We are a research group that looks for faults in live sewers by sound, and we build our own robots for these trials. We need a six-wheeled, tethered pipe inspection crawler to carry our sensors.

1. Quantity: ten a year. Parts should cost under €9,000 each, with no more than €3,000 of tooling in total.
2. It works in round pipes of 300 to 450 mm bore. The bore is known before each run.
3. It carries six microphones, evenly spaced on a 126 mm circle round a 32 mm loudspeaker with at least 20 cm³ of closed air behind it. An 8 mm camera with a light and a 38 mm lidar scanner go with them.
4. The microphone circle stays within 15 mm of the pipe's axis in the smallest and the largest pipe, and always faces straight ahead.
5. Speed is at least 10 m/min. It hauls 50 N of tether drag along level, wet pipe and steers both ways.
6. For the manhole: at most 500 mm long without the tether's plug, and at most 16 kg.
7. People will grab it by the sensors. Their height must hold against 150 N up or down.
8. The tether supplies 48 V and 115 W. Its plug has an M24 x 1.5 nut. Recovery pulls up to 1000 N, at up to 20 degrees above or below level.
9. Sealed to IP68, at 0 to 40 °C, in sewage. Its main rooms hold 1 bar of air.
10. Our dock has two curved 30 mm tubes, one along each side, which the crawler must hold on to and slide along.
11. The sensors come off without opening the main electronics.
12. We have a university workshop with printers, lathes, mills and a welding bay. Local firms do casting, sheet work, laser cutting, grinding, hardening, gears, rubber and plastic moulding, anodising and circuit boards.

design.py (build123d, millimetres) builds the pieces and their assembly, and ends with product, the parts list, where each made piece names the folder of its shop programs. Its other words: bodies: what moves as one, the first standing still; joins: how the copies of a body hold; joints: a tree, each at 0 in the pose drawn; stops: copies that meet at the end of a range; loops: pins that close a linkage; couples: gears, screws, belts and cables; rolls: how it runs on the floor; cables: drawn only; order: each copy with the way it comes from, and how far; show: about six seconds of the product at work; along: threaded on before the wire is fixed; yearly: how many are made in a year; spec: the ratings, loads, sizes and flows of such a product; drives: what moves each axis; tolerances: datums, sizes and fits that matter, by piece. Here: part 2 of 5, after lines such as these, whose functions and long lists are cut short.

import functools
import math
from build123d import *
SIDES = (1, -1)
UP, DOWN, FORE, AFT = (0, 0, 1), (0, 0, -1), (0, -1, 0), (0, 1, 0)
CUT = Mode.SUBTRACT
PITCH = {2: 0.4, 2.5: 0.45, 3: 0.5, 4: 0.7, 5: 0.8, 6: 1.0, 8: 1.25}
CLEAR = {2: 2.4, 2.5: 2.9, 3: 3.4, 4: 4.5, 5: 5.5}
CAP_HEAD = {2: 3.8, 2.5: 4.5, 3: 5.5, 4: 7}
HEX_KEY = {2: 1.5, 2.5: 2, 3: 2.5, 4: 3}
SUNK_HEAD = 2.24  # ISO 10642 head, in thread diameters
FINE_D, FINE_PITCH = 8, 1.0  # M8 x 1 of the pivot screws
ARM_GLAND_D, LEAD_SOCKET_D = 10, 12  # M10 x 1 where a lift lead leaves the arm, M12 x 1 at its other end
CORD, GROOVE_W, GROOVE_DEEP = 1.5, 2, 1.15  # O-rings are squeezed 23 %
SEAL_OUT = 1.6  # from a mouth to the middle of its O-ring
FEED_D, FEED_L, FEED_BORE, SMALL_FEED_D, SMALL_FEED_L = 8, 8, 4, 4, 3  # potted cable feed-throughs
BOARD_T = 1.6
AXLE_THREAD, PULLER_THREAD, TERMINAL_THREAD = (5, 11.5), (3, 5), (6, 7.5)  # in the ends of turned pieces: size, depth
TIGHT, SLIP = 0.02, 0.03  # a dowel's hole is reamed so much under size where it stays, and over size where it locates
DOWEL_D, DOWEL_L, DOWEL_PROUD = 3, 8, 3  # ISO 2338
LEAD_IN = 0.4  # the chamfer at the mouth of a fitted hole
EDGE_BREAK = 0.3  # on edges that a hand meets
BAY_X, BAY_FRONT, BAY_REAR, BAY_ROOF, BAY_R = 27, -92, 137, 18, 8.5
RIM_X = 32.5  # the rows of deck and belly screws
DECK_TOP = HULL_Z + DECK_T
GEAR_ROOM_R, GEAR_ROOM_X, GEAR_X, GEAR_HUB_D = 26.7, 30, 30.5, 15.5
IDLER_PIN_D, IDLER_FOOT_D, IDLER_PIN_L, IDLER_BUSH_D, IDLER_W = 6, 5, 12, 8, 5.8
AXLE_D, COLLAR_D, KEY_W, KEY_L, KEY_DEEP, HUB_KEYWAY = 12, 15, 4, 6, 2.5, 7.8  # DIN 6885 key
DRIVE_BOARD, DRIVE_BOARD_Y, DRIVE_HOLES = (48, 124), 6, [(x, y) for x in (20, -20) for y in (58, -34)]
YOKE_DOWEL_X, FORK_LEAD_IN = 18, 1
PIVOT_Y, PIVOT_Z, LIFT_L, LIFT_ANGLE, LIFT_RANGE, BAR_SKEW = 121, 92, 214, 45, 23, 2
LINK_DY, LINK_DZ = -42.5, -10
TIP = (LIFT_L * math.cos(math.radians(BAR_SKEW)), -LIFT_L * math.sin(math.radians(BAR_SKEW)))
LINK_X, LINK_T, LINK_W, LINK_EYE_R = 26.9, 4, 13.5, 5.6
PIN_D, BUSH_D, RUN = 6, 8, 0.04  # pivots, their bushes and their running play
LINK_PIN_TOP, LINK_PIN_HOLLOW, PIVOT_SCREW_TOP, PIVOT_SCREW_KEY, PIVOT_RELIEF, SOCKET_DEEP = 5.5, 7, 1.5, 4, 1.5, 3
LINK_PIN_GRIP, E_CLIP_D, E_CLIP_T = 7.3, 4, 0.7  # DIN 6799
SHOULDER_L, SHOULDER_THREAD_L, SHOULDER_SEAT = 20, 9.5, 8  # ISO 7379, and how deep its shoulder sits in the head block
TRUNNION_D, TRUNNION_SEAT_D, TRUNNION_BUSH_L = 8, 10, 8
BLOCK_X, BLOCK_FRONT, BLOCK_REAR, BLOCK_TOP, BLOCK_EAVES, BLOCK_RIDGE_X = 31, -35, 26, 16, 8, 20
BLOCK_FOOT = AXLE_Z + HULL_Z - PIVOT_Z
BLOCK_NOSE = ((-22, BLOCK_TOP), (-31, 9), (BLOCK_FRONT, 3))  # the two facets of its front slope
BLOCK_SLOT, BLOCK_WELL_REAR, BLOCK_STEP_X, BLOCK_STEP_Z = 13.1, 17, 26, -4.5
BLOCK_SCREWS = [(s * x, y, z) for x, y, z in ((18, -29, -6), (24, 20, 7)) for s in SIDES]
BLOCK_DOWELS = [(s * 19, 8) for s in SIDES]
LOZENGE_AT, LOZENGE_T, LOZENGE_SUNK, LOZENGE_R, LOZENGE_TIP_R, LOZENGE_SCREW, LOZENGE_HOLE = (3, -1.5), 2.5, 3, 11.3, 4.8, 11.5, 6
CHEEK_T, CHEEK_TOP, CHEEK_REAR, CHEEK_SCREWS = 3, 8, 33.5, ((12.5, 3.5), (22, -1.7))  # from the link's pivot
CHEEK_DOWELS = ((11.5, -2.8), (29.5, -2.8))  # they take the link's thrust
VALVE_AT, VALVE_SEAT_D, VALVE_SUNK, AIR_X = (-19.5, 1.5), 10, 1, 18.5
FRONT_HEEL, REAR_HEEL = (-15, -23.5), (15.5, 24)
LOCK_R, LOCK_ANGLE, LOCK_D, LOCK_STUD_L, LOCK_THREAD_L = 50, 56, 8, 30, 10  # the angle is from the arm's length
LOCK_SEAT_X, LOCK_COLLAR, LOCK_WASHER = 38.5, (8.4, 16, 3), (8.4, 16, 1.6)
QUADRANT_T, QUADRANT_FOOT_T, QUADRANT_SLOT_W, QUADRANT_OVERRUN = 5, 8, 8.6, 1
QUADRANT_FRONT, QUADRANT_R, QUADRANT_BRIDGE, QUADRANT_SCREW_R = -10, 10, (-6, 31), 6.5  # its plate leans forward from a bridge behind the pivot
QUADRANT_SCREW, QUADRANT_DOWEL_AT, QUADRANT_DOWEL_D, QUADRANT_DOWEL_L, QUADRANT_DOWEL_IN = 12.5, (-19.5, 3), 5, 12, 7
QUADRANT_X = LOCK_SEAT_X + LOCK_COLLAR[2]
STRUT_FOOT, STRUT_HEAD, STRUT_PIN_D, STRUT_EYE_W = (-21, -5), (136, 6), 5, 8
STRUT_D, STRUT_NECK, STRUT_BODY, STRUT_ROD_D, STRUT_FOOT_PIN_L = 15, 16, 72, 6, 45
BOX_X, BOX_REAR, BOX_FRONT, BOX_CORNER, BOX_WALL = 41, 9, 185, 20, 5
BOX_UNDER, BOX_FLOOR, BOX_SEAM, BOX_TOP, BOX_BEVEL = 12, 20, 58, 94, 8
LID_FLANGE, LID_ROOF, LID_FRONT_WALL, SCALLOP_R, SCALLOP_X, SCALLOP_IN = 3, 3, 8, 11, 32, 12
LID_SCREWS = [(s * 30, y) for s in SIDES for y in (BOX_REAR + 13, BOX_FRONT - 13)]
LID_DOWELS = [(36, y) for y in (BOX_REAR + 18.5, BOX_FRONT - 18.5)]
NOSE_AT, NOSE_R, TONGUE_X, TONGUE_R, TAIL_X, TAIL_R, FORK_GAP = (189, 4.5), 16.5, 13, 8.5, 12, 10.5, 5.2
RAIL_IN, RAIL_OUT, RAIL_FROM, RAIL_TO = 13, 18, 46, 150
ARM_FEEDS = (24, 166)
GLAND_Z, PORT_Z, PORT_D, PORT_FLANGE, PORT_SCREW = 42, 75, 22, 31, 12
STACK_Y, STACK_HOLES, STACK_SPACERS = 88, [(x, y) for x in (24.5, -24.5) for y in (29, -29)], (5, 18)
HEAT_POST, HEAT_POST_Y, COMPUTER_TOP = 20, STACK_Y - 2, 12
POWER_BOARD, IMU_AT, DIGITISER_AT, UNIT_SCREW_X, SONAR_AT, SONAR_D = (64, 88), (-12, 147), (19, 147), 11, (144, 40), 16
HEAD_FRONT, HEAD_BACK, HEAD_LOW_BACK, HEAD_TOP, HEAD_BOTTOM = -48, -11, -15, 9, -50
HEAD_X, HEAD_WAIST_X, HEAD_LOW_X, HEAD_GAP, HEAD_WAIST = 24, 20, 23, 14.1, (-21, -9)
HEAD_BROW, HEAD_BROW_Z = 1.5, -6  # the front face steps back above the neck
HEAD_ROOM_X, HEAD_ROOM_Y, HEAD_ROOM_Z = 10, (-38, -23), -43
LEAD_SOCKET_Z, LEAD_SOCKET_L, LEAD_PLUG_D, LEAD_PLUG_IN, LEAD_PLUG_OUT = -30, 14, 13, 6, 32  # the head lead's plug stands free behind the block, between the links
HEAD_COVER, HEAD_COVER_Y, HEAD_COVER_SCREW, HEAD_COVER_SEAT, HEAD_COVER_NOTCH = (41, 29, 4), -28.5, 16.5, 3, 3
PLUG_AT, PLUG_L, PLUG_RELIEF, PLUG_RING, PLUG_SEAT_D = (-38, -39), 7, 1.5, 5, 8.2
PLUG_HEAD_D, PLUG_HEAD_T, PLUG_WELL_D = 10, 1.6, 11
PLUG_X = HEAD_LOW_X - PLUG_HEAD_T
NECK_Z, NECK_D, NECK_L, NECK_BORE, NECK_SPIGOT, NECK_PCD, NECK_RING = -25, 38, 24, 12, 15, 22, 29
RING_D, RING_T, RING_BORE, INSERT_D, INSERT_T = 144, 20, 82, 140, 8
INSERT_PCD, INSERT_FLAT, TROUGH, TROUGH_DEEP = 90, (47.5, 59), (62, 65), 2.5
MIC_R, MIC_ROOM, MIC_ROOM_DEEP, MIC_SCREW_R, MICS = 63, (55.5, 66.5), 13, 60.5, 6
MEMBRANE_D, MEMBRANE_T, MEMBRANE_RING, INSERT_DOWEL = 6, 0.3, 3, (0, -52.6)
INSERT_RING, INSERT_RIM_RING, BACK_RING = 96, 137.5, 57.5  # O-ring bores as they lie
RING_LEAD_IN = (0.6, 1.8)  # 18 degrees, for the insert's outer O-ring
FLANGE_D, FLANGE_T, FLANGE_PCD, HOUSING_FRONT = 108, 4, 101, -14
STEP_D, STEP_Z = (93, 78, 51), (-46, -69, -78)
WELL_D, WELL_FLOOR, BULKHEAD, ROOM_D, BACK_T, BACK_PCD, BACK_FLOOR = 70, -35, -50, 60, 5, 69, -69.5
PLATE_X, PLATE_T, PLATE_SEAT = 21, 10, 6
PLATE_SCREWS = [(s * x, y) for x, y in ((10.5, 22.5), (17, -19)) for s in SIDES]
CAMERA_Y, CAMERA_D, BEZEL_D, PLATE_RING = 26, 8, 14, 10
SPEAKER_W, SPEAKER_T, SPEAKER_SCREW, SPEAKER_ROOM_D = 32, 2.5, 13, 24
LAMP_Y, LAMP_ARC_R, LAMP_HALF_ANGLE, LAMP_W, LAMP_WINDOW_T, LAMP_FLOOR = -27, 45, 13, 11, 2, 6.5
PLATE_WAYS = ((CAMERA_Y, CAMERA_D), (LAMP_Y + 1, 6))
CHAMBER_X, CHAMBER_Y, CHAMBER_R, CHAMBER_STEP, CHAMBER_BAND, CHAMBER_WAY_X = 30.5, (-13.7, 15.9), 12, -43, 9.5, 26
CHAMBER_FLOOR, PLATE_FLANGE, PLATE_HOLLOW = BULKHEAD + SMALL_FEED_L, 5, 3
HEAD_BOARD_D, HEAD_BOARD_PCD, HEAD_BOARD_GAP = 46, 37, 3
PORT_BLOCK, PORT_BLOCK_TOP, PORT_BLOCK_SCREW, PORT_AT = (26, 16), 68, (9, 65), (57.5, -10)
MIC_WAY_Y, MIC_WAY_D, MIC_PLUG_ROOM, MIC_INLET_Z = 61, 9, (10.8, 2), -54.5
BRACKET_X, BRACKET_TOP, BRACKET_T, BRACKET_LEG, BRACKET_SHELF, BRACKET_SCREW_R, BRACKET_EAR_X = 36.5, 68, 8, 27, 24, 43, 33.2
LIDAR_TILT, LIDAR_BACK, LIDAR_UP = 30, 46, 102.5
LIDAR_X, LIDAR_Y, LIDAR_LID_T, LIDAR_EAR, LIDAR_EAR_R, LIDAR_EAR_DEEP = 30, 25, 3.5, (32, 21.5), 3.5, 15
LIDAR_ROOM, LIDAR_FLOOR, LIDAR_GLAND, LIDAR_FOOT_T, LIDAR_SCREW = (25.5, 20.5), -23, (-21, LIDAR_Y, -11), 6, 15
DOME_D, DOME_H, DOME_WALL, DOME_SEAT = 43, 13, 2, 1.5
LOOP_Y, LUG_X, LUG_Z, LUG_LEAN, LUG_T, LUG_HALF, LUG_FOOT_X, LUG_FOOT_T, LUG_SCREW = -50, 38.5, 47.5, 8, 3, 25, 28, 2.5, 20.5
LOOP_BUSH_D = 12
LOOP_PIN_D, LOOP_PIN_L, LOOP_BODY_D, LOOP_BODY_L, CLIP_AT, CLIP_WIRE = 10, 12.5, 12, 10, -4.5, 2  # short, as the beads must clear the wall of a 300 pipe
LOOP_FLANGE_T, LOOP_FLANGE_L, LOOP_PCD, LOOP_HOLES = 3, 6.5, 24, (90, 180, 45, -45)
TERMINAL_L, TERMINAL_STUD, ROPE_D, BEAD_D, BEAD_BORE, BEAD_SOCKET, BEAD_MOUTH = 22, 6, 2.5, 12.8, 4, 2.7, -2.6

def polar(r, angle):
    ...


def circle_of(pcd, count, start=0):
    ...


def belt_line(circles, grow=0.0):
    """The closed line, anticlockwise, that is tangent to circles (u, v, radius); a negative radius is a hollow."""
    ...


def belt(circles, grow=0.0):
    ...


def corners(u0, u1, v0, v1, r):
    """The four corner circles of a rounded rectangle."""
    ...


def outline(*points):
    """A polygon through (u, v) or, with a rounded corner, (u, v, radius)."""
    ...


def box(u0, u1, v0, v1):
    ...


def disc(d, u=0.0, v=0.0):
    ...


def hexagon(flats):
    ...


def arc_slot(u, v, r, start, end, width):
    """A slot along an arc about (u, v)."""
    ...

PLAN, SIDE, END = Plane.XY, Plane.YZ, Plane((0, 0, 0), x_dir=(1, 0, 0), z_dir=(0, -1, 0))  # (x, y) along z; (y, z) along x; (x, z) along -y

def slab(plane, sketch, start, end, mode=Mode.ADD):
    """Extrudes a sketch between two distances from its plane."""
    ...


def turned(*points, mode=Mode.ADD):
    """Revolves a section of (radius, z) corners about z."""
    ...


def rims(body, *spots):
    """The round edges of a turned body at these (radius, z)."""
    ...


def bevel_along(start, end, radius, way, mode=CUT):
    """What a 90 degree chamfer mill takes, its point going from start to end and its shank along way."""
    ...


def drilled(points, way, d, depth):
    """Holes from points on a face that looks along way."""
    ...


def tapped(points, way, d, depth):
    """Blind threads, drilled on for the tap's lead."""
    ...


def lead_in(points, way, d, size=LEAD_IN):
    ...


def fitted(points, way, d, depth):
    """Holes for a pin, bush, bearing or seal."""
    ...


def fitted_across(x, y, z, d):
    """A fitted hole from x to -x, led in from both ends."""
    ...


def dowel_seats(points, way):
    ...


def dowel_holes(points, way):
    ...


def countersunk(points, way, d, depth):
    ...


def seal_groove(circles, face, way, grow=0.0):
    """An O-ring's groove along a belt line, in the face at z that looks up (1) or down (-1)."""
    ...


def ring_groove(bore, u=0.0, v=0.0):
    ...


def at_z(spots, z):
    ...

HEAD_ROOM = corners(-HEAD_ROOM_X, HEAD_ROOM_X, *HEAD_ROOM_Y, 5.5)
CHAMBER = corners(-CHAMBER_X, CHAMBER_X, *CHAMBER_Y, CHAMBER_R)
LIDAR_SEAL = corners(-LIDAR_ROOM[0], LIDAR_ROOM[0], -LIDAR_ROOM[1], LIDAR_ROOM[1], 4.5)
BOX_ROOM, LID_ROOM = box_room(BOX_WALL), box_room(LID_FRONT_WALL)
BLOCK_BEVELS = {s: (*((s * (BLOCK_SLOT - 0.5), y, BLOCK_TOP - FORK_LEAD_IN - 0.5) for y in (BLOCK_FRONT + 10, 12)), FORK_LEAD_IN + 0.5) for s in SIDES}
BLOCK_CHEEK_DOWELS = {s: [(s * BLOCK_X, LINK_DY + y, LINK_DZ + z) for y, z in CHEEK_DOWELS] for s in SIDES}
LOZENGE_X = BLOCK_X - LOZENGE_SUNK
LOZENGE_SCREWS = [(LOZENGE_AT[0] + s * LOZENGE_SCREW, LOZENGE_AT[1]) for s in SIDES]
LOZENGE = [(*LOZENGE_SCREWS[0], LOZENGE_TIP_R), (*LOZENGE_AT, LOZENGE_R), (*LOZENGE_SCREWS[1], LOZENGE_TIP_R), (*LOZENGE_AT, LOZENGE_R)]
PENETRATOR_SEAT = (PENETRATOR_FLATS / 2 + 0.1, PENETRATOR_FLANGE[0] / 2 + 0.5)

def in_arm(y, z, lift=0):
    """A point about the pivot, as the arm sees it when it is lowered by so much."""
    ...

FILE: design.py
def make_pivot_block():
    with BuildPart() as block:
        slab(SIDE, outline((BLOCK_FRONT, BLOCK_FOOT), (BLOCK_REAR, BLOCK_FOOT), (BLOCK_REAR, BLOCK_EAVES), (BLOCK_REAR - 12, BLOCK_TOP), *BLOCK_NOSE), -BLOCK_X, BLOCK_X)
        slab(END, outline((-BLOCK_X, BLOCK_FOOT), (BLOCK_X, BLOCK_FOOT), (BLOCK_X, BLOCK_EAVES), (BLOCK_RIDGE_X, BLOCK_TOP), (-BLOCK_RIDGE_X, BLOCK_TOP), (-BLOCK_X, BLOCK_EAVES)), -BLOCK_REAR, -BLOCK_FRONT, Mode.INTERSECT)
        # Clevis of the gas strut, well of the arm's tail, seat of its rear heel and the slot that keeps the penetrator from turning
        slab(PLAN, belt(corners(-BLOCK_SLOT, BLOCK_SLOT, BLOCK_FRONT - 20, BLOCK_WELL_REAR, 4.5)), STRUT_FOOT[1] + 5.5, BLOCK_TOP, CUT)
        slab(PLAN, belt(corners(-BLOCK_SLOT, BLOCK_SLOT, -15, BLOCK_WELL_REAR, 4.5)), -TAIL_R - 1.5, BLOCK_TOP, CUT)
        slab(PLAN, box(-BLOCK_SLOT, BLOCK_SLOT, 0, BLOCK_REAR), BLOCK_EAVES, BLOCK_TOP, CUT)
        slab(PLAN, belt(corners(*(s * half for half in PENETRATOR_SEAT for s in SIDES[::-1]), 4.5)), BLOCK_FOOT, 0, CUT)
        slab(PLAN, belt(corners(-STRUT_EYE_W / 2 - 0.3, STRUT_EYE_W / 2 + 0.3, BLOCK_FRONT - 10, 0, 4.2)), -TAIL_R - 1.5, BLOCK_TOP, CUT)
        fitted([(-BLOCK_X, *STRUT_FOOT)], (-1, 0, 0), STRUT_PIN_D - TIGHT, STRUT_FOOT_PIN_L + 1)
        fitted_across(BLOCK_X, 0, 0, TRUNNION_SEAT_D)
        dowel_holes(at_z(BLOCK_DOWELS, BLOCK_FOOT), DOWN)
        step = outline((BLOCK_FRONT, BLOCK_STEP_Z), (BLOCK_FRONT + BLOCK_TOP - BLOCK_STEP_Z, BLOCK_TOP), (BLOCK_FRONT, BLOCK_TOP))
        for s in SIDES:
            out = (s, 0, 0)
            bevel_along(*BLOCK_BEVELS[s], UP)
            slab(SIDE, step, s * BLOCK_STEP_X, s * BLOCK_X, CUT)
            dowel_seats(BLOCK_CHEEK_DOWELS[s], out)
            tapped([(s * BLOCK_X, LINK_DY + y, LINK_DZ + z) for y, z in CHEEK_SCREWS], out, 3, 6.3)
        # The pivot cover's pocket runs out through the roof's slope
        slab(SIDE, belt(LOZENGE, 0.2), LOZENGE_X, BLOCK_X, CUT)
        lead_in([(LOZENGE_X, 0, 0)], (1, 0, 0), TRUNNION_SEAT_D)
        tapped([(LOZENGE_X, y, z) for y, z in LOZENGE_SCREWS], (1, 0, 0), 3, 6.3)
        # The lock quadrant's threads and dowel
        tapped([(-BLOCK_X, s * QUADRANT_SCREW, 0) for s in SIDES], (-1, 0, 0), 5, 9.5)
        fitted([(-BLOCK_X, *QUADRANT_DOWEL_AT)], (-1, 0, 0), QUADRANT_DOWEL_D - TIGHT, QUADRANT_DOWEL_IN + 1)
        for x, y, seat in BLOCK_SCREWS:
            drilled([(x, y, BLOCK_TOP)], UP, 8, BLOCK_TOP - seat)
            drilled([(x, y, BLOCK_TOP)], UP, CLEAR[4], BLOCK_TOP - BLOCK_FOOT)
        for x, y, seat in BLOCK_SCREWS[:2]:
            slab(PLAN, box(x - 4, x + 4, BLOCK_FRONT, y), seat, BLOCK_TOP, CUT)
        lead_in([(BLOCK_X, *VALVE_AT)], (1, 0, 0), VALVE_SEAT_D, VALVE_SUNK)
        # Air way from the fill valve down into the hull
        drilled([(BLOCK_X, *VALVE_AT)], (1, 0, 0), 5, VALVE_SUNK + 5.5)
        drilled([(BLOCK_X, *VALVE_AT)], (1, 0, 0), 5 - PITCH[5], BLOCK_X - AIR_X + 2)
        drilled([(AIR_X, VALVE_AT[0], BLOCK_FOOT)], DOWN, 2, VALVE_AT[1] - BLOCK_FOOT)
        drilled([(AIR_X, VALVE_AT[0], BLOCK_FOOT)], DOWN, 6, GROOVE_DEEP)
    return block.part


def make_trunnion():
    """The pivot cover keeps the left one in, the lock quadrant's pilot the right. z is the distance from the robot's middle.."""
    r, seat, start, end = (TRUNNION_D - RUN) / 2, (TRUNNION_SEAT_D - 0.02) / 2, FORK_GAP + 0.5, LOZENGE_X - 0.1
    with BuildPart() as pin:
        turned((0, start), (r - 0.6, start), (r, start + 0.6), (r, BLOCK_SLOT), (seat - 0.4, BLOCK_SLOT), (seat, BLOCK_SLOT + 0.4), (seat, end), (0, end))
        tapped([(0, 0, end)], UP, *PULLER_THREAD)
    return pin.part


def make_pivot_cover():
    with BuildPart() as cover:
        slab(PLAN, belt(LOZENGE) & box(BLOCK_FRONT, BLOCK_REAR, 2 * LOZENGE_AT[1] - BLOCK_EAVES, BLOCK_EAVES), 0, LOZENGE_T)
        countersunk(at_z(LOZENGE_SCREWS, LOZENGE_T), UP, 3, LOZENGE_T)
        drilled([(LOZENGE_AT[0] + s * LOZENGE_HOLE, LOZENGE_AT[1], LOZENGE_T) for s in SIDES], UP, 2, LOZENGE_T)
    return cover.part


def make_lock_quadrant():
    """Drawn like the pivot block, whose right trunnion seat centres it. Its slot is longer than the lift's range, so the stud is never a stop.."""
    (low, high), crown = QUADRANT_BRIDGE, LOCK_R - 0.5
    raised, foot, outside = 180 - LIFT_ANGLE - BAR_SKEW - LOCK_ANGLE, -BLOCK_X - QUADRANT_FOOT_T, -QUADRANT_X - QUADRANT_T
    sole = belt([(-QUADRANT_SCREW, 0, QUADRANT_SCREW_R), (2, -9, 6), (BLOCK_REAR - 3, -12, 3), (BLOCK_REAR, high, 0), (0, 22, -10), (*QUADRANT_DOWEL_AT, 5)])
    plate = belt([(QUADRANT_SCREW + QUADRANT_SCREW_R, low, 0), (BLOCK_REAR, low, 0), (BLOCK_REAR - QUADRANT_R, crown, QUADRANT_R), (QUADRANT_FRONT, crown, QUADRANT_R), (QUADRANT_SCREW, 0, -QUADRANT_SCREW_R)])
    with BuildPart() as quadrant:
        slab(SIDE, sole, foot, -BLOCK_X)
        slab(SIDE, sole & plate, -QUADRANT_X, foot)
        slab(SIDE, plate, outside, -QUADRANT_X)
        slab(SIDE, disc(TRUNNION_SEAT_D - RUN), -BLOCK_X, -LOZENGE_X)
        chamfer(quadrant.edges().group_by(Axis.X)[-1], LEAD_IN)
        slab(SIDE, arc_slot(0, 0, LOCK_R, raised - QUADRANT_OVERRUN, raised + LIFT_RANGE + QUADRANT_OVERRUN, QUADRANT_SLOT_W), outside, -QUADRANT_X, CUT)
        countersunk([(foot, s * QUADRANT_SCREW, 0) for s in SIDES], (-1, 0, 0), 5, QUADRANT_FOOT_T)
        fitted([(-BLOCK_X, *QUADRANT_DOWEL_AT)], (1, 0, 0), QUADRANT_DOWEL_D + SLIP, QUADRANT_FOOT_T)
    return quadrant.part


def make_cheek_plate():
    """Carries a link's lower pin and shuts in the strut's."""
    foot = BLOCK_FOOT - LINK_DZ + 0.2
    with BuildPart() as plate:
        slab(PLAN, outline((-7.5, foot, 1.5), (CHEEK_REAR, foot, 1.5), (CHEEK_REAR, -0.5, 1.5), (16, CHEEK_TOP, 4), (-7.5, CHEEK_TOP, 7)), 0, CHEEK_T)
        for spots, d in (([(0, 0)], PIN_D), (CHEEK_DOWELS, DOWEL_D + SLIP)):
            fitted(at_z(spots, CHEEK_T), UP, d, CHEEK_T)
            lead_in(at_z(spots, 0), DOWN, d)
        drilled(at_z(CHEEK_SCREWS, CHEEK_T), UP, CLEAR[3], CHEEK_T)
    return plate.part


def make_link():
    """x runs up the link from its lower pivot."""
    with BuildPart() as link:
        slab(PLAN, belt([(0, 0, LINK_EYE_R), (12, -6, -6), (198, -3, -3), (*TIP, 6), (202, LINK_W - 12, 12), (9, LINK_W - 6, 6)]), 0, LINK_T)
        fitted([(0, 0, LINK_T), (*TIP, LINK_T)], UP, BUSH_D, LINK_T)
    return link.part


def make_link_pin():
    """Passes through cheek plate and link; an E-clip keeps it in."""
    r, land = (PIN_D - RUN) / 2, -LINK_PIN_GRIP - E_CLIP_T - 0.05
    with BuildPart() as pin:
        turned((0, land - 2), (r - 0.5, land - 2), (r, land - 1.5), (r, land), (E_CLIP_D / 2, land), (E_CLIP_D / 2, -LINK_PIN_GRIP), (r, -LINK_PIN_GRIP), (r, 0),
               (5.5, 0), (5.5, LINK_PIN_TOP - 0.5), (5, LINK_PIN_TOP), (0, LINK_PIN_TOP))
        drilled([(0, 0, LINK_PIN_TOP)], UP, LINK_PIN_HOLLOW, SOCKET_DEEP)
    return pin.part


def make_link_spacer():
    with BuildPart() as spacer:
        turned((PIN_D / 2 + 0.1, 0), (5.2, 0), (5.5, 0.3), (5.5, LINK_X - HEAD_WAIST_X - 0.4), (5.2, LINK_X - HEAD_WAIST_X - 0.1), (PIN_D / 2 + 0.1, LINK_X - HEAD_WAIST_X - 0.1))
    return spacer.part


def make_pivot_screw():
    """Screws into a cheek with thread lock, and its plain end is the pivot of the head or of the tether socket."""
    r, cheek, relief = (PIN_D - RUN) / 2, HEAD_X - HEAD_GAP, FINE_D / 2 - 0.7
    with BuildPart() as screw:
        turned((0, -cheek - 7), (r - 0.5, -cheek - 7), (r, -cheek - 6.5), (r, 0.1 - cheek), (FINE_D / 2 - 0.3, 0.1 - cheek), (FINE_D / 2, 0.4 - cheek), (FINE_D / 2, -PIVOT_RELIEF), (relief, -PIVOT_RELIEF), (relief, 0),
               (7.5, 0), (7.5, PIVOT_SCREW_TOP - 0.5), (7, PIVOT_SCREW_TOP), (0, PIVOT_SCREW_TOP))
        slab(PLAN, hexagon(PIVOT_SCREW_KEY), PIVOT_SCREW_TOP - SOCKET_DEEP, PIVOT_SCREW_TOP, CUT)
    return screw.part


LOOP_SCREWS = [(NOSE_AT[0] + u, NOSE_AT[1] + v) for u, v in (polar(LOOP_PCD / 2, a) for a in LOOP_HOLES[:2])]
IMU_SCREWS, DIGITISER_SCREWS = ([(x + s * UNIT_SCREW_X, y) for s in SIDES] for x, y in (IMU_AT, DIGITISER_AT))
ARM_BEVELS = {s: (*((s * (BOX_X + 1), y, BOX_UNDER + BOX_BEVEL + 1) for y in (0, RAIL_TO)), BOX_BEVEL + 1) for s in SIDES}
BOX_PLAN = corners(-BOX_X, BOX_X, BOX_REAR, BOX_FRONT, BOX_CORNER)
LOCK_AT = polar(LOCK_R, LOCK_ANGLE)


def make_arm():
    """The lift's upper bar, which is also the electronics box."""
    nose_top = NOSE_AT[1] + NOSE_R
    root, toe = (in_arm(y, BLOCK_TOP, LIFT_RANGE) for y in FRONT_HEEL)
    rear_heel = [(*in_arm(y, BLOCK_EAVES + r), r) for y, r in zip(REAR_HEEL[::-1], (1, -5.1))]
    with BuildPart() as arm:
        slab(PLAN, belt(BOX_PLAN), BOX_UNDER, BOX_SEAM)
        slab(SIDE, outline((BOX_REAR, BOX_UNDER), (BOX_REAR + BOX_BEVEL, BOX_UNDER), (BOX_REAR, BOX_UNDER + BOX_BEVEL)), -BOX_X, BOX_X, CUT)
        slab(SIDE, belt([(155, BOX_UNDER, 0), (161, BOX_UNDER - 6, -6), (*NOSE_AT, NOSE_R), (155, nose_top, 0)]), -BOX_X, BOX_X)
        slab(SIDE, belt([(*NOSE_AT, NOSE_R), (*TIP, TONGUE_R)]), -TONGUE_X, TONGUE_X)
        slab(SIDE, belt([(0, 0, TAIL_R), (*toe, 0), (toe[0], 40, 0), (BOX_REAR, 40, 0), (BOX_REAR - 6, 27, -6), *rear_heel]), -TAIL_X, TAIL_X)
        slab(SIDE, outline(root, toe, (toe[0], BOX_UNDER), (BOX_REAR + BOX_BEVEL, BOX_UNDER)), -BLOCK_RIDGE_X, BLOCK_RIDGE_X)
        for s in SIDES:
            slab(PLAN, belt(corners(*sorted((s * RAIL_IN, s * RAIL_OUT)), RAIL_FROM, RAIL_TO, 2)), 0, BOX_UNDER)
            bevel_along(*ARM_BEVELS[s], DOWN)
            tapped([(s * BOX_X, y, z) for y, z in LOOP_SCREWS], (s, 0, 0), 3, 6)
        slab(PLAN, belt(BOX_ROOM), BOX_FLOOR, BOX_SEAM, CUT)
        seal_groove(BOX_ROOM, BOX_SEAM, 1, BOX_WALL / 2)
        tapped(at_z(LID_SCREWS, BOX_SEAM), UP, 4, 8.2)
        dowel_seats(at_z(LID_DOWELS, BOX_SEAM), UP)
        fitted_across(TAIL_X, 0, 0, TRUNNION_SEAT_D)
        fitted_across(TONGUE_X, *TIP, BUSH_D)
        fitted([(-RAIL_OUT, *STRUT_HEAD)], (-1, 0, 0), STRUT_PIN_D - TIGHT, 2 * RAIL_OUT)
        drilled([(0, BOX_FRONT, GLAND_Z)], AFT, 8, BOX_WALL)
        # The ways of both leads, the lock's seat, and the seats of what the box holds
        slab(PLAN, belt(corners(-FORK_GAP, FORK_GAP, -20, 44, 4.2)), -20, BOX_UNDER, CUT)
        slab(PLAN, belt(corners(-FORK_GAP, FORK_GAP, ARM_FEEDS[1] - 8, NOSE_AT[0], 4.2)), -20, BOX_UNDER, CUT)
        drilled([(BOX_X, *LOCK_AT)], (1, 0, 0), LOCK_COLLAR[1] + 1, BOX_X - LOCK_SEAT_X)
        tapped([(LOCK_SEAT_X, *LOCK_AT)], (1, 0, 0), LOCK_D, LOCK_THREAD_L + 2)
        drilled([(0, y, BOX_FLOOR) for y in ARM_FEEDS], UP, ARM_GLAND_D, BOX_FLOOR - BOX_UNDER)
        tapped(at_z([(x, STACK_Y + y) for x, y in STACK_HOLES] + IMU_SCREWS + DIGITISER_SCREWS, BOX_FLOOR), UP, 2.5, 5)
        drilled([(BOX_X, *SONAR_AT)], (1, 0, 0), SONAR_D, BOX_WALL + 3)
        drilled([(0, BOX_REAR, BOX_SEAM - 10)], FORE, 5, BOX_WALL)
    return arm.part


PORT_SCREWS = [(s * PORT_SCREW, PORT_Z + t * PORT_SCREW) for s in SIDES for t in SIDES]


def make_arm_lid():
    with BuildPart() as lid:
        slab(PLAN, belt(BOX_PLAN), BOX_SEAM, BOX_TOP)
        for s in SIDES:
            for end, way in ((BOX_REAR, 1), (BOX_FRONT, -1)):
                across, along = sorted((s * (SCALLOP_X - SCALLOP_R), s * (BOX_X + 20))), sorted((end + way * (SCALLOP_IN + SCALLOP_R), end - way * 20))
                slab(PLAN, belt(corners(*across, *along, SCALLOP_R)), BOX_SEAM + LID_FLANGE, BOX_TOP, CUT)
        chamfer(lid.edges().filter_by(Axis.Z).group_by(Axis.Z)[-1], EDGE_BREAK)
        slab(PLAN, belt(LID_ROOM), BOX_SEAM, BOX_TOP - LID_ROOF, CUT)
        # A post leads the computer's heat into the lid
        slab(PLAN, belt(corners(-HEAT_POST / 2, HEAT_POST / 2, HEAT_POST_Y - HEAT_POST / 2, HEAT_POST_Y + HEAT_POST / 2, 1)), BOX_SEAM, BOX_TOP - LID_ROOF)
        drilled(at_z(LID_SCREWS, BOX_SEAM), DOWN, CLEAR[4], LID_FLANGE)
        dowel_holes(at_z(LID_DOWELS, BOX_SEAM), DOWN)
        drilled([(0, BOX_FRONT, PORT_Z)], AFT, PORT_D, LID_FRONT_WALL + 2)
        tapped([(x, BOX_FRONT, z) for x, z in PORT_SCREWS], AFT, 3, 4.5)
    return lid.part


# ---------------------------------------------------------------- head

NECK_SCREWS = circle_of(NECK_PCD, 4, 45)
HEAD_BEVELS = {s: [(*((s * (HEAD_LOW_X - deep), y, z) for y in (HEAD_FRONT - 4, HEAD_LOW_BACK + 4)), deep)
                   for z, deep in ((HEAD_WAIST[0], HEAD_LOW_X - HEAD_WAIST_X), (HEAD_BOTTOM - 0.5, 2))] for s in SIDES}


def make_head_block():
    (waist_low, waist_high), brow = HEAD_WAIST, HEAD_FRONT + HEAD_BROW
    with BuildPart() as block:
        plan = lambda x, front, edge: outline((edge - x, front), (x - edge, front), (x, front + edge), (x, HEAD_TOP), (-x, HEAD_TOP), (-x, front + edge))
        slab(PLAN, plan(HEAD_X, brow, 3 - HEAD_BROW), waist_high, HEAD_TOP)
        chamfer(block.edges().group_by(Axis.Z)[-1], 1.5)
        slab(PLAN, plan(HEAD_X, HEAD_FRONT, 3), waist_high, 0)
        slab(PLAN, plan(HEAD_LOW_X, HEAD_FRONT, 2), HEAD_BOTTOM, waist_high)
        slab(SIDE, outline((HEAD_FRONT, HEAD_BOTTOM), (HEAD_LOW_BACK, HEAD_BOTTOM, 3), (HEAD_LOW_BACK, waist_high, 4.5), (HEAD_TOP, waist_high, 5), (HEAD_TOP, HEAD_TOP),
                           (brow, HEAD_TOP), (brow, HEAD_BROW_Z + 2, 4.2), (HEAD_FRONT, HEAD_BROW_Z)), -HEAD_X, HEAD_X, Mode.INTERSECT)
        for s in SIDES:
            out = (s, 0, 0)
            slab(SIDE, box(HEAD_FRONT, HEAD_TOP, waist_low, waist_high) + disc(12, LINK_DY, LINK_DZ), s * HEAD_WAIST_X, s * HEAD_X, CUT)
            for bevel in HEAD_BEVELS[s]:
                bevel_along(*bevel, out)
            fitted([(s * HEAD_WAIST_X, LINK_DY, LINK_DZ)], out, PIN_D, SHOULDER_SEAT)
            tapped([(s * (HEAD_WAIST_X - SHOULDER_SEAT), LINK_DY, LINK_DZ)], out, 5, SHOULDER_THREAD_L + 1.3)
            drilled([(s * HEAD_LOW_X, *PLUG_AT)], out, 5, PLUG_HEAD_T + PLUG_L + 1.3)
            drilled([(s * HEAD_LOW_X, *PLUG_AT)], out, 5 - PITCH[5], HEAD_LOW_X - 4)
            slab(PLAN, outline((s * HEAD_GAP, HEAD_TOP), (s * (HEAD_GAP + FORK_LEAD_IN), HEAD_TOP), (s * HEAD_GAP, HEAD_TOP - FORK_LEAD_IN)), waist_low, HEAD_TOP, CUT)
        drilled([(HEAD_LOW_X, *PLUG_AT)], (1, 0, 0), PLUG_WELL_D, PLUG_HEAD_T)
        drilled([(PLUG_X, *PLUG_AT)], (1, 0, 0), PLUG_SEAT_D, GROOVE_DEEP)
        slab(PLAN, belt(corners(-HEAD_GAP, HEAD_GAP, HEAD_BACK, 30, 3.2)), waist_low, HEAD_TOP, CUT)
        drilled([(HEAD_X, 0, 0)], (1, 0, 0), FINE_D, 2 * HEAD_X)
        tapped([(s * HEAD_COVER_SCREW, HEAD_COVER_Y, HEAD_TOP) for s in SIDES], UP, 3, 7)
        # Wiring room, cable ways and the neck's seat
        slab(PLAN, belt(HEAD_ROOM), HEAD_ROOM_Z, HEAD_TOP, CUT)
        drilled([(0, HEAD_LOW_BACK, LEAD_SOCKET_Z)], AFT, LEAD_SOCKET_D, HEAD_LOW_BACK - HEAD_ROOM_Y[1] + 2)
        drilled([(0, HEAD_FRONT, NECK_Z)], FORE, NECK_BORE, HEAD_ROOM_Y[0] - HEAD_FRONT + 2)
        fitted([(0, HEAD_FRONT, NECK_Z)], FORE, NECK_SPIGOT, 3)
        tapped([(u, HEAD_FRONT, NECK_Z + v) for u, v in NECK_SCREWS], FORE, 4, 8.7)
        slab(END, ring_groove(NECK_RING, 0, NECK_Z), -HEAD_FRONT, -HEAD_FRONT - GROOVE_DEEP, CUT)
    return block.part


def make_head_cover():
    width, length, thick = HEAD_COVER
    with BuildPart() as cover:
        slab(PLAN, box(-width / 2, width / 2, HEAD_COVER_Y - length / 2, HEAD_COVER_Y + length / 2), 0, thick)
        chamfer(cover.edges().filter_by(Axis.Z), 2.5)
        chamfer(cover.edges().group_by(Axis.Z)[-1], 0.6)
        drilled([(0, HEAD_COVER_Y - length / 2 - 0.5, thick)], UP, HEAD_COVER_NOTCH, thick)
        seal_groove(HEAD_ROOM, 0, -1, 2.2)
        spots = [(s * HEAD_COVER_SCREW, HEAD_COVER_Y, thick) for s in SIDES]
        drilled(spots, UP, 6, thick - HEAD_COVER_SEAT)
        drilled(spots, UP, CLEAR[3], thick)
    return cover.part


def make_pressure_plug():
    r = PLUG_HEAD_D / 2
    with BuildPart() as plug:
        turned((0, -PLUG_L), (2, -PLUG_L), (2.5, 0.5 - PLUG_L), (2.5, -PLUG_RELIEF), (1.9, -PLUG_RELIEF), (1.9, 0), (r, 0), (r, PLUG_HEAD_T - 0.4), (r - 0.4, PLUG_HEAD_T), (0, PLUG_HEAD_T))
        slab(PLAN, box(-6, 6, -0.5, 0.5), 0.7, PLUG_HEAD_T, CUT)
    return plug.part


def make_neck():
    """z points ahead from the head block's face."""
    r, spigot = NECK_D / 2, NECK_SPIGOT / 2 - 0.02
    with BuildPart() as neck:
        turned((NECK_BORE / 2, -2.5), (spigot - 0.4, -2.5), (spigot, -2.1), (spigot, 0), (r - 0.5, 0), (r, 0.5), (r, NECK_L - 0.5), (r - 0.5, NECK_L), (spigot, NECK_L),
               (spigot, NECK_L + 2.1), (spigot - 0.4, NECK_L + 2.5), (NECK_BORE / 2, NECK_L + 2.5))
        drilled(at_z(circle_of(NECK_D + 8, 10, 18), 0), DOWN, 10, 15)
        drilled(at_z(NECK_SCREWS, NECK_L), UP, CLEAR[4], NECK_L)
    return neck.part


BACK_SCREWS = [polar(BACK_PCD / 2, angle + s * 35) for angle in (0, 180) for s in SIDES]
INSERT_SCREWS = circle_of(INSERT_PCD, 6, 30)
FLANGE_SCREWS = circle_of(FLANGE_PCD, 6)
MIC_PORTS = circle_of(2 * MIC_R, MICS)
MIC_SCREWS = [spot for s in SIDES for spot in circle_of(2 * MIC_SCREW_R, MICS, s * 8)]
HEAD_BOARD_SCREWS = circle_of(HEAD_BOARD_PCD, 4, 45)

BRACKET_SCREWS = [polar(BRACKET_SCREW_R, 90 + s * 25) for s in SIDES]
SPEAKER_SCREWS = [(s * SPEAKER_SCREW, t * SPEAKER_SCREW) for s in SIDES for t in SIDES]
HOUSING_BACK = STEP_Z[1] + BACK_T


def make_back_cover():
    spigot, groove, front = ROOM_D / 2 - 0.03, ROOM_D / 2 - GROOVE_DEEP, HOUSING_BACK + 6
    with BuildPart() as cover:
        turned((NECK_BORE / 2, STEP_Z[2] + 3), (NECK_SPIGOT / 2, STEP_Z[2] + 3), (NECK_SPIGOT / 2, STEP_Z[2]), (STEP_D[2] / 2 - 1, STEP_Z[2]), (STEP_D[2] / 2, STEP_Z[2] + 1), (STEP_D[2] / 2, STEP_Z[1]),
               (STEP_D[1] / 2 - 0.5, STEP_Z[1]), (STEP_D[1] / 2, STEP_Z[1] + 0.5), (STEP_D[1] / 2, HOUSING_BACK), (spigot, HOUSING_BACK),
               (spigot, HOUSING_BACK + 2), (groove, HOUSING_BACK + 2), (groove, HOUSING_BACK + 2 + GROOVE_W), (spigot, HOUSING_BACK + 2 + GROOVE_W), (spigot, front - 0.6), (spigot - 0.6, front),
               (22, front), (22, BACK_FLOOR), (NECK_BORE / 2, BACK_FLOOR))
        drilled(at_z(NECK_SCREWS, STEP_Z[2]), DOWN, CLEAR[4], BACK_FLOOR - STEP_Z[2])
        countersunk(at_z(BACK_SCREWS, STEP_Z[1]), DOWN, 3, BACK_T)
        slab(PLAN, ring_groove(NECK_RING), STEP_Z[2], STEP_Z[2] + GROOVE_DEEP, CUT)
    return cover.part


def make_sensor_housing():
    spigot, well = RING_BORE / 2 - 0.03, WELL_D / 2
    with BuildPart() as housing:
        turned((0, WELL_FLOOR), (well, WELL_FLOOR), (well, HOUSING_FRONT - 3), (well + 3, HOUSING_FRONT), (spigot - 0.4, HOUSING_FRONT), (spigot, HOUSING_FRONT - 0.4), (spigot, FLANGE_T - RING_T),
               (FLANGE_D / 2, FLANGE_T - RING_T), (FLANGE_D / 2, -RING_T), (STEP_D[0] / 2, -RING_T), (STEP_D[0] / 2, STEP_Z[0] + 0.5), (STEP_D[0] / 2 - 0.5, STEP_Z[0]), (STEP_D[1] / 2, STEP_Z[0]),
               (STEP_D[1] / 2, HOUSING_BACK), (ROOM_D / 2 + 0.6, HOUSING_BACK), (ROOM_D / 2, HOUSING_BACK + 1.2), (ROOM_D / 2, BULKHEAD), (0, BULKHEAD))
        chamfer(rims(housing, (FLANGE_D / 2, FLANGE_T - RING_T), (FLANGE_D / 2, -RING_T), (STEP_D[1] / 2, HOUSING_BACK)), EDGE_BREAK)
        countersunk(at_z(FLANGE_SCREWS, -RING_T), DOWN, 2.5, FLANGE_T)
        tapped(at_z(BACK_SCREWS, HOUSING_BACK), DOWN, 3, 6)
        tapped(at_z(BRACKET_SCREWS, STEP_Z[0]), DOWN, 3, 6)
        tapped(at_z(PLATE_SCREWS, WELL_FLOOR), UP, 3, 4.8)
        tapped(at_z(HEAD_BOARD_SCREWS, BULKHEAD), DOWN, 2.5, 4.2)
        # The loudspeaker's chamber, shallower over the board's threads, and the ways of the leads
        slab(PLAN, belt(CHAMBER), CHAMBER_STEP, WELL_FLOOR, CUT)
        slab(PLAN, belt(corners(0.5 - CHAMBER_X, CHAMBER_X - 0.5, -CHAMBER_BAND, CHAMBER_BAND, CHAMBER_BAND - 0.5)), CHAMBER_FLOOR, WELL_FLOOR, CUT)
        drilled([(CHAMBER_WAY_X, 0, CHAMBER_FLOOR)], UP, SMALL_FEED_D, SMALL_FEED_L)
        for y, d in PLATE_WAYS:
            drilled([(0, y, WELL_FLOOR)], UP, min(d, 6), WELL_FLOOR - BULKHEAD)
        drilled([(-STEP_D[1] / 2, 0, MIC_INLET_Z)], (-1, 0, 0), FEED_D, (STEP_D[1] - ROOM_D) / 2 + 1)
    return housing.part


def make_ring():
    r = RING_D / 2
    with BuildPart() as ring:
        turned((RING_BORE / 2, -INSERT_T), (INSERT_D / 2, -INSERT_T), (INSERT_D / 2, -RING_LEAD_IN[1]), (INSERT_D / 2 + RING_LEAD_IN[0], 0), (r - 0.8, 0), (r, -0.8), (r, 0.8 - RING_T), (r - 0.8, -RING_T),
               (FLANGE_D / 2 + 0.2, -RING_T), (FLANGE_D / 2 + 0.2, FLANGE_T - RING_T), (RING_BORE / 2, FLANGE_T - RING_T))
        chamfer(rims(ring, (INSERT_D / 2 + RING_LEAD_IN[0], 0), (RING_BORE / 2, -INSERT_T)), EDGE_BREAK)
        slab(PLAN, disc(2 * MIC_ROOM[1]) - disc(2 * MIC_ROOM[0]), -MIC_ROOM_DEEP, -INSERT_T, CUT)
        drilled([(0, MIC_WAY_Y, -MIC_ROOM_DEEP)], UP, *MIC_PLUG_ROOM)
        dowel_seats([(*INSERT_DOWEL, -INSERT_T)], UP)
        tapped(at_z(INSERT_SCREWS, -INSERT_T), UP, 2.5, 5.8)
        tapped(at_z(FLANGE_SCREWS, FLANGE_T - RING_T), DOWN, 2.5, 4.7)
        # Under the port block: its blind threads, the way to the board's plug and the seat of its O-ring
        tapped([(s * PORT_BLOCK_SCREW[0], PORT_BLOCK_SCREW[1], -RING_T) for s in SIDES], DOWN, 2.5, 4.7)
        drilled([(0, MIC_WAY_Y, -RING_T)], DOWN, MIC_WAY_D, RING_T - MIC_ROOM_DEEP)
        drilled([(0, MIC_WAY_Y, -RING_T)], DOWN, MIC_WAY_D + 2 * CORD, GROOVE_DEEP)
    return ring.part


INSERT_SEAT, INSERT_RIM_Z = -5, -5


def make_face_insert():
    r, groove = INSERT_D / 2 - 0.05, INSERT_D / 2 - GROOVE_DEEP
    with BuildPart() as insert:
        turned((RING_BORE / 2, -INSERT_T), (r - 0.4, -INSERT_T), (r, 0.4 - INSERT_T), (r, INSERT_RIM_Z - GROOVE_W / 2), (groove, INSERT_RIM_Z - GROOVE_W / 2), (groove, INSERT_RIM_Z + GROOVE_W / 2),
               (r, INSERT_RIM_Z + GROOVE_W / 2), (r, 0), (TROUGH[1] + TROUGH_DEEP, 0), (TROUGH[1], -TROUGH_DEEP), (TROUGH[0], -TROUGH_DEEP), (TROUGH[0] - TROUGH_DEEP, 0), (INSERT_FLAT[0], 0), (RING_BORE / 2, INSERT_SEAT))
        chamfer(rims(insert, (r, 0), (RING_BORE / 2, -INSERT_T)), EDGE_BREAK)
        drilled(at_z(INSERT_SCREWS, 0), UP, 5.5, -INSERT_SEAT)
        drilled(at_z(INSERT_SCREWS, 0), UP, CLEAR[2.5], INSERT_T)
        # Sound ports with a seat for membrane and O-ring, the dowel's hole and the microphone board's threads
        drilled(at_z(MIC_PORTS, -INSERT_T), DOWN, 2, INSERT_T)
        drilled(at_z(MIC_PORTS, -INSERT_T), DOWN, MEMBRANE_D + 0.2, MEMBRANE_T + GROOVE_DEEP)
        dowel_holes([(*INSERT_DOWEL, -INSERT_T)], DOWN)
        tapped(at_z(MIC_SCREWS, -INSERT_T), DOWN, 2, 4.1)
        slab(PLAN, ring_groove(INSERT_RING), -INSERT_T, GROOVE_DEEP - INSERT_T, CUT)
    return insert.part


def lamp_outline(width):
    return arc_slot(0, LAMP_Y + LAMP_ARC_R, LAMP_ARC_R, 270 - LAMP_HALF_ANGLE, 270 + LAMP_HALF_ANGLE, width)


def make_camera_plate():
    """Carries camera, loudspeaker and lamp; z points ahead from the floor of the housing's well."""
    with BuildPart() as plate:
        slab(PLAN, disc(WELL_D - 1) & box(-PLATE_X, PLATE_X, -WELL_D, WELL_D), 0, PLATE_T)
        fillet(plate.edges().filter_by(Axis.Z), 8)
        slab(PLAN, disc(WELL_D - 0.4), 0, PLATE_FLANGE)
        slab(PLAN, belt(CHAMBER), 0, PLATE_HOLLOW, CUT)
        seal_groove(CHAMBER, 0, -1, SEAL_OUT)
        drilled(at_z(PLATE_SCREWS, PLATE_T), UP, 6, PLATE_T - PLATE_SEAT)
        drilled(at_z(PLATE_SCREWS, PLATE_T), UP, CLEAR[3], PLATE_T)
        drilled([(0, 0, PLATE_T)], UP, SPEAKER_ROOM_D, PLATE_T)
        tapped(at_z(SPEAKER_SCREWS, PLATE_T), UP, 2, 4.5)
        drilled([(0, CAMERA_Y, PLATE_T)], UP, BEZEL_D - 3, 2)
        slab(PLAN, lamp_outline(LAMP_W + 0.4), PLATE_T - LAMP_WINDOW_T, PLATE_T, CUT)
        slab(PLAN, lamp_outline(LAMP_W - 2), PLATE_T - LAMP_FLOOR, PLATE_T, CUT)
        for y, d in PLATE_WAYS:
            drilled([(0, y, 0)], DOWN, d, PLATE_T)
            drilled([(0, y, 0)], DOWN, PLATE_RING + 2 * CORD, GROOVE_DEEP)
    return plate.part


def make_lamp_window():
    with BuildPart() as window:
        slab(PLAN, lamp_outline(LAMP_W), 0, LAMP_WINDOW_T)
    return window.part


def make_lens_bezel():
    r, spigot = BEZEL_D / 2, (BEZEL_D - 3) / 2 - 0.02
    with BuildPart() as bezel:
        turned((CAMERA_D / 2, -2), (spigot, -2), (spigot, 0), (r, 0), (r, 1), (r - 0.5, 1.5), (5, 1.5), (CAMERA_D / 2, 0.5))
    return bezel.part


def make_port_block():
    """Leads the microphones' cable out of the ring to one side, and carries their service socket on the other, clear of ring and lidar."""
    width, thick = PORT_BLOCK
    with BuildPart() as block:
        slab(PLAN, belt(corners(-width / 2, width / 2, 30, PORT_BLOCK_TOP, 3)) - disc(STEP_D[0] + 0.4), -thick, 0)
        drilled([(s * PORT_BLOCK_SCREW[0], PORT_BLOCK_SCREW[1], 0) for s in SIDES], UP, CLEAR[2.5], thick)
        drilled([(0, MIC_WAY_Y, 0)], UP, MIC_WAY_D, thick - 3)
        drilled([(-width / 2, *PORT_AT)], (-1, 0, 0), FEED_D, width / 2)
        drilled([(width / 2, *PORT_AT)], (1, 0, 0), FINE_D, 5)
        drilled([(width / 2, *PORT_AT)], (1, 0, 0), FINE_D - FINE_PITCH, width / 2)
    return block.part


def make_lidar_bracket():
    """z points ahead from the housing's first step."""
    with BuildPart() as bracket:
        slab(PLAN, box(-BRACKET_X, BRACKET_X, BRACKET_LEG, BRACKET_TOP) - disc(STEP_D[1] + 0.2), -BRACKET_T, 0)
        slab(PLAN, box(-BRACKET_X, BRACKET_X, BRACKET_TOP - BRACKET_T, BRACKET_TOP), -BRACKET_SHELF, 0)
        drilled(at_z(BRACKET_SCREWS, 0), UP, CLEAR[3], BRACKET_T)
        drilled(at_z(BRACKET_SCREWS, -BRACKET_T), DOWN, 6, 1)
        tapped([(s * BRACKET_EAR_X, BRACKET_TOP, -BRACKET_T / 2) for s in SIDES], AFT, 3, 7)
    return bracket.part


LIDAR_EARS = [(s * LIDAR_EAR[0], t * LIDAR_EAR[1]) for s in SIDES for t in SIDES]
LIDAR_FOOT = Rot(-LIDAR_TILT, 0, 0) * Pos(0, BRACKET_T / 2 - STEP_Z[0] - LIDAR_BACK, BRACKET_TOP - LIDAR_UP)  # on the bracket, between its screws


def lidar_plan():
    x, y = LIDAR_EAR
    right = [(x, -y, LIDAR_EAR_R), (LIDAR_X + 3.2, 6.7 - y, -3.2), (LIDAR_X + 3.2, y - 6.7, -3.2), (x, y, LIDAR_EAR_R)]
    return belt(right + [(-u, -v, r) for u, v, r in right])


def make_lidar_housing():
    under = lambda y: -(LIDAR_UP - BRACKET_TOP + y * math.sin(math.radians(LIDAR_TILT))) / math.cos(math.radians(LIDAR_TILT))
    with BuildPart() as housing:
        slab(SIDE, outline((-LIDAR_Y, -LIDAR_LID_T), (-LIDAR_Y, under(-LIDAR_Y)), (LIDAR_Y, under(LIDAR_Y), 11), (LIDAR_Y, -LIDAR_LID_T)), -LIDAR_X, LIDAR_X)
        slab(PLAN, lidar_plan(), -LIDAR_EAR_DEEP, -LIDAR_LID_T)
        slab(Plane(LIDAR_FOOT), box(-BRACKET_X, BRACKET_X, -BRACKET_T / 2, BRACKET_T / 2), 0, LIDAR_FOOT_T)
        with Locations(LIDAR_FOOT):
            drilled([(s * BRACKET_EAR_X, 0, 0) for s in SIDES], DOWN, CLEAR[3], LIDAR_FOOT_T)
        slab(PLAN, belt(LIDAR_SEAL), LIDAR_FLOOR, 0, CUT)
        seal_groove(LIDAR_SEAL, -LIDAR_LID_T, 1, 2.2)
        tapped(at_z(LIDAR_EARS, -LIDAR_LID_T), UP, 2.5, 5.5)
        tapped([(s * LIDAR_SCREW, LIDAR_SCREW, LIDAR_FLOOR) for s in SIDES], UP, 2.5, 6)
        drilled([LIDAR_GLAND], AFT, 8, LIDAR_Y - LIDAR_ROOM[1] + 4.5)  # in line with the channel beside the scanner
    return housing.part


def make_lidar_lid():
    with BuildPart() as lid:
        slab(PLAN, lidar_plan(), -LIDAR_LID_T, 0)
        drilled([(0, 0, 0)], UP, DOME_D + 0.2, DOME_SEAT)
        drilled([(0, 0, 0)], UP, DOME_D - 2 * DOME_WALL, LIDAR_LID_T)
        drilled(at_z(LIDAR_EARS, 0), UP, CLEAR[2.5], LIDAR_LID_T)
    return lid.part


def make_lidar_window():
    r, inner = DOME_D / 2, DOME_D / 2 - DOME_WALL
    with BuildPart() as window:
        turned((inner, -DOME_SEAT), (r, -DOME_SEAT), (r, DOME_H, 1), (0, DOME_H), (0, DOME_H - DOME_WALL), (inner, DOME_H - DOME_WALL))
    return window.part


# ---------------------------------------------------------------- docking loops

LUG_PIN = Pos(LUG_X, 0, LUG_Z) * Rot(0, 90 - LUG_LEAN, 0)  # on the lug's outer face, z along the pin


def make_loop_lug():
    foot = DECK_TOP - LUG_FOOT_T
    with BuildPart() as lug:
        down = LUG_Z - DECK_TOP
        slab(Plane(LUG_PIN), belt([(down + 6, -LUG_HALF, 0), (down + 6, LUG_HALF, 0), (down - 0.5, LUG_HALF, 0), (0, 0, 9), (down - 0.5, -LUG_HALF, 0)]), -LUG_T, 0)
        slab(PLAN, box(0, 2 * LUG_X, -LUG_HALF, LUG_HALF), 0, foot, CUT)
        slab(PLAN, outline((LUG_FOOT_X, -LUG_HALF, 3.4), (LUG_X, -LUG_HALF), (LUG_X, LUG_HALF), (LUG_FOOT_X, LUG_HALF, 3.4)), foot, DECK_TOP)
        with Locations(LUG_PIN):
            fitted([(0, 0, 0)], UP, LOOP_BUSH_D, LUG_T)
        countersunk([(RIM_X, s * LUG_SCREW, DECK_TOP) for s in SIDES], UP, 3, LUG_FOOT_T)
    return lug.part


def make_loop_pin():
    r, body = LOOP_PIN_D / 2, LOOP_BODY_D / 2
    with BuildPart() as pin:
        turned((0, -LOOP_PIN_L), (r - 1.5, -LOOP_PIN_L), (r, 2.5 - LOOP_PIN_L), (r, 0), (9.6, 0), (10, 0.4), (10, 2.1), (9.6, 2.5), (body, 2.5, 1), (body, LOOP_BODY_L - 0.8), (body - 0.8, LOOP_BODY_L), (0, LOOP_BODY_L))
        tapped([(0, 0, LOOP_BODY_L)], UP, *TERMINAL_THREAD)
        drilled([(r, 0, CLIP_AT)], (1, 0, 0), CLIP_WIRE + 0.2, LOOP_PIN_D)
    return pin.part


def make_loop_flange():
    body = LOOP_BODY_D / 2
    with BuildPart() as flange:
        turned((3, 0), (NOSE_R, 0), (NOSE_R, LOOP_FLANGE_T - 0.4), (NOSE_R - 0.4, LOOP_FLANGE_T), (body, LOOP_FLANGE_T, 1), (body, LOOP_FLANGE_L - 0.8), (body - 0.8, LOOP_FLANGE_L), (3, LOOP_FLANGE_L))
        drilled(at_z([polar(LOOP_PCD / 2, a) for a in LOOP_HOLES], LOOP_FLANGE_T), UP, CLEAR[3], LOOP_FLANGE_T)
    return flange.part


def make_bead():
    """A roller on the loop's rope; the next bead nests in its conical seat."""
    with BuildPart() as bead:
        Sphere(BEAD_D / 2)
        turned((0, BEAD_SOCKET), (BEAD_D, BEAD_SOCKET + BEAD_D * math.tan(math.radians(30))), (0, BEAD_D), mode=CUT)
        turned((0, BEAD_MOUTH), (0, -BEAD_D), (BEAD_D + BEAD_MOUTH, -BEAD_D), mode=CUT)
        drilled([(0, 0, BEAD_D / 2)], UP, BEAD_BORE, BEAD_D)
    return bead.part


# ---------------------------------------------------------------- boards, bare


def board(sketch, holes=(), d=0.0):
    with BuildPart() as bare:
        slab(PLAN, sketch, 0, BOARD_T)
        if holes:
            drilled(at_z(holes, BOARD_T), UP, d, BOARD_T)
    return bare.part


def make_drive_board():
    return board(belt(corners(-DRIVE_BOARD[0] / 2, DRIVE_BOARD[0] / 2, -DRIVE_BOARD[1] / 2, DRIVE_BOARD[1] / 2, 2)), DRIVE_HOLES, 3.2)


def make_power_board():
    return board(belt(corners(-POWER_BOARD[0] / 2, POWER_BOARD[0] / 2, -POWER_BOARD[1] / 2, POWER_BOARD[1] / 2, 2)), STACK_HOLES, 2.7)


def make_interface_board():
    return board(disc(HEAD_BOARD_D), HEAD_BOARD_SCREWS, 2.7)


def make_microphone_board():
    return board(disc(2 * MIC_ROOM[1] - 0.6) - disc(2 * MIC_ROOM[0] + 0.6), MIC_SCREWS, 2.2)


def make_lamp_board():
    return board(lamp_outline(LAMP_W - 2.4))


# ---------------------------------------------------------------- bought parts


def shank(d, length):
    return [(0, -length), (0.38 * d, -length), (d / 2, 0.12 * d - length)]


@functools.cache
def cap_screw(d, length):
    with BuildPart() as screw:
        turned(*shank(d, length), (d / 2, 0), (CAP_HEAD[d] / 2, 0), (CAP_HEAD[d] / 2, 0.9 * d), (CAP_HEAD[d] / 2 - 0.08 * d, d), (0, d))
        slab(PLAN, hexagon(HEX_KEY[d]), 0.45 * d, d, CUT)
    return screw.part


@functools.cache
def sunk_screw(d, length):
    with BuildPart() as screw:
        turned(*shank(d, length), (d / 2, (1 - SUNK_HEAD) * d / 2), (SUNK_HEAD * d / 2, 0), (0, 0))
        slab(PLAN, hexagon(0.64 * d), -0.44 * d, 0, CUT)
    return screw.part


@functools.cache
def button_screw(d, length):
    with BuildPart() as screw:
        turned(*shank(d, length), (d / 2, 0), (0.95 * d, 0), (0.95 * d, 0.08 * d), (0.72 * d, 0.44 * d, 0.6 * d), (0.38 * d, 0.55 * d), (0, 0.55 * d))
        slab(PLAN, hexagon(0.6 * d), 0.1 * d, d, CUT)
    return screw.part


def stud(d, length):
    with BuildPart() as rod:
        turned(*shank(d, length), (d / 2, 0), (0, 0))
    return rod.part


def nut(d, flats, height, crown=0.0):
    """A hexagon nut on z = 0; a crown on top holds a nylon ring."""
    r, edge = flats / 2, 0.06 * flats
    with BuildPart() as body:
        turned((d / 2, 0), (r, 0), (r + 2 * edge, 1.5 * edge), (r + 2 * edge, height - 1.5 * edge), (r, height), (d / 2, height))
        slab(PLAN, hexagon(flats), 0, height, Mode.INTERSECT)
        if crown:
            turned((d / 2, height), (r - 0.4, height), (r - 0.4, height + crown - 0.9), (r - 1.3, height + crown), (d / 2, height + crown))
    return body.part


def shoulder_screw():
    """ISO 7379, 6 x 20 with an M5 thread; z = 0 under its head."""
    with BuildPart() as screw:
        turned(*shank(5, SHOULDER_L + SHOULDER_THREAD_L), (2.5, -SHOULDER_L), ((PIN_D - RUN) / 2, -SHOULDER_L), ((PIN_D - RUN) / 2, 0), (5, 0), (5, 3.9), (4.4, 4.5), (0, 4.5))
        slab(PLAN, hexagon(3), 2, 4.5, CUT)
    return screw.part


@functools.cache
def tube(bore, outside, length, flange=0):
    """A ring, bush, seal or spacer on z = 0; a flange of 1 lies on top."""
    with BuildPart() as ring:
        slab(PLAN, disc(outside), 0, length)
        if flange:
            slab(PLAN, disc(flange), length - 1, length)
        slab(PLAN, disc(bore), 0, length, CUT)
    return ring.part


@functools.cache
def bush(bore, outside, length, flange=0):
    """A bush, chamfered where it enters its seat and where its pin enters it."""
    with BuildPart() as ring:
        add(tube(bore, outside, length, flange))
        chamfer(ring.edges().filter_by(GeomType.CIRCLE), 0.25)
    return ring.part


@functools.cache
def dowel(d, length):
    with BuildPart() as pin:
        turned((0, 0), (0.4 * d, 0), (d / 2, 0.1 * d), (d / 2, length - 0.1 * d), (0.4 * d, length), (0, length))
    return pin.part


def stepped_dowel():
    foot, r, step = IDLER_FOOT_D / 2, IDLER_PIN_D / 2, GEAR_ROOM_X - BAY_X
    with BuildPart() as pin:
        turned((0, 0), (foot - 0.4, 0), (foot, 0.4), (foot, step), (r, step), (r, IDLER_PIN_L - 0.6), (r - 0.6, IDLER_PIN_L), (0, IDLER_PIN_L))
    return pin.part


def pull_dowel(d, length):
    with BuildPart() as pin:
        add(dowel(d, length))
        drilled([(0, 0, 0)], DOWN, *PULLER_THREAD)
    return pin.part


def e_clip():
    with BuildPart() as clip:
        slab(PLAN, disc(9) - disc(E_CLIP_D) - box(0, 9, -1.7, 1.7), 0, E_CLIP_T)
    return clip.part


def gap_pad():
    with BuildPart() as pad:
        slab(PLAN, box(-HEAT_POST / 2, HEAT_POST / 2, -HEAT_POST / 2, HEAT_POST / 2), 0, 2)
    return pad.part


@functools.cache
def o_ring(bore):
    with BuildPart() as ring:
        Torus((bore + CORD) / 2, CORD / 2)
    return ring.part


def laid_o_ring(circles, grow=0.0):
    """An O-ring as it lies in a shaped groove."""
    path = belt_line(circles, grow)
    with BuildPart() as ring:
        sweep(Plane(path @ 0, z_dir=path % 0) * disc(CORD), path)
    return ring.part


def circlip(bore, outside, thick):
    with BuildPart() as clip:
        slab(PLAN, disc(outside) - disc(bore) - outline((0, 0), polar(outside, 170), polar(outside, 190)), 0, thick)
    return clip.part


def key(length=KEY_L):
    with BuildPart() as bar:
        slab(PLAN, box(AXLE_D / 2 - KEY_DEEP, AXLE_D / 2 - KEY_DEEP + KEY_W, -KEY_W / 2, KEY_W / 2), 0, length)
    return bar.part
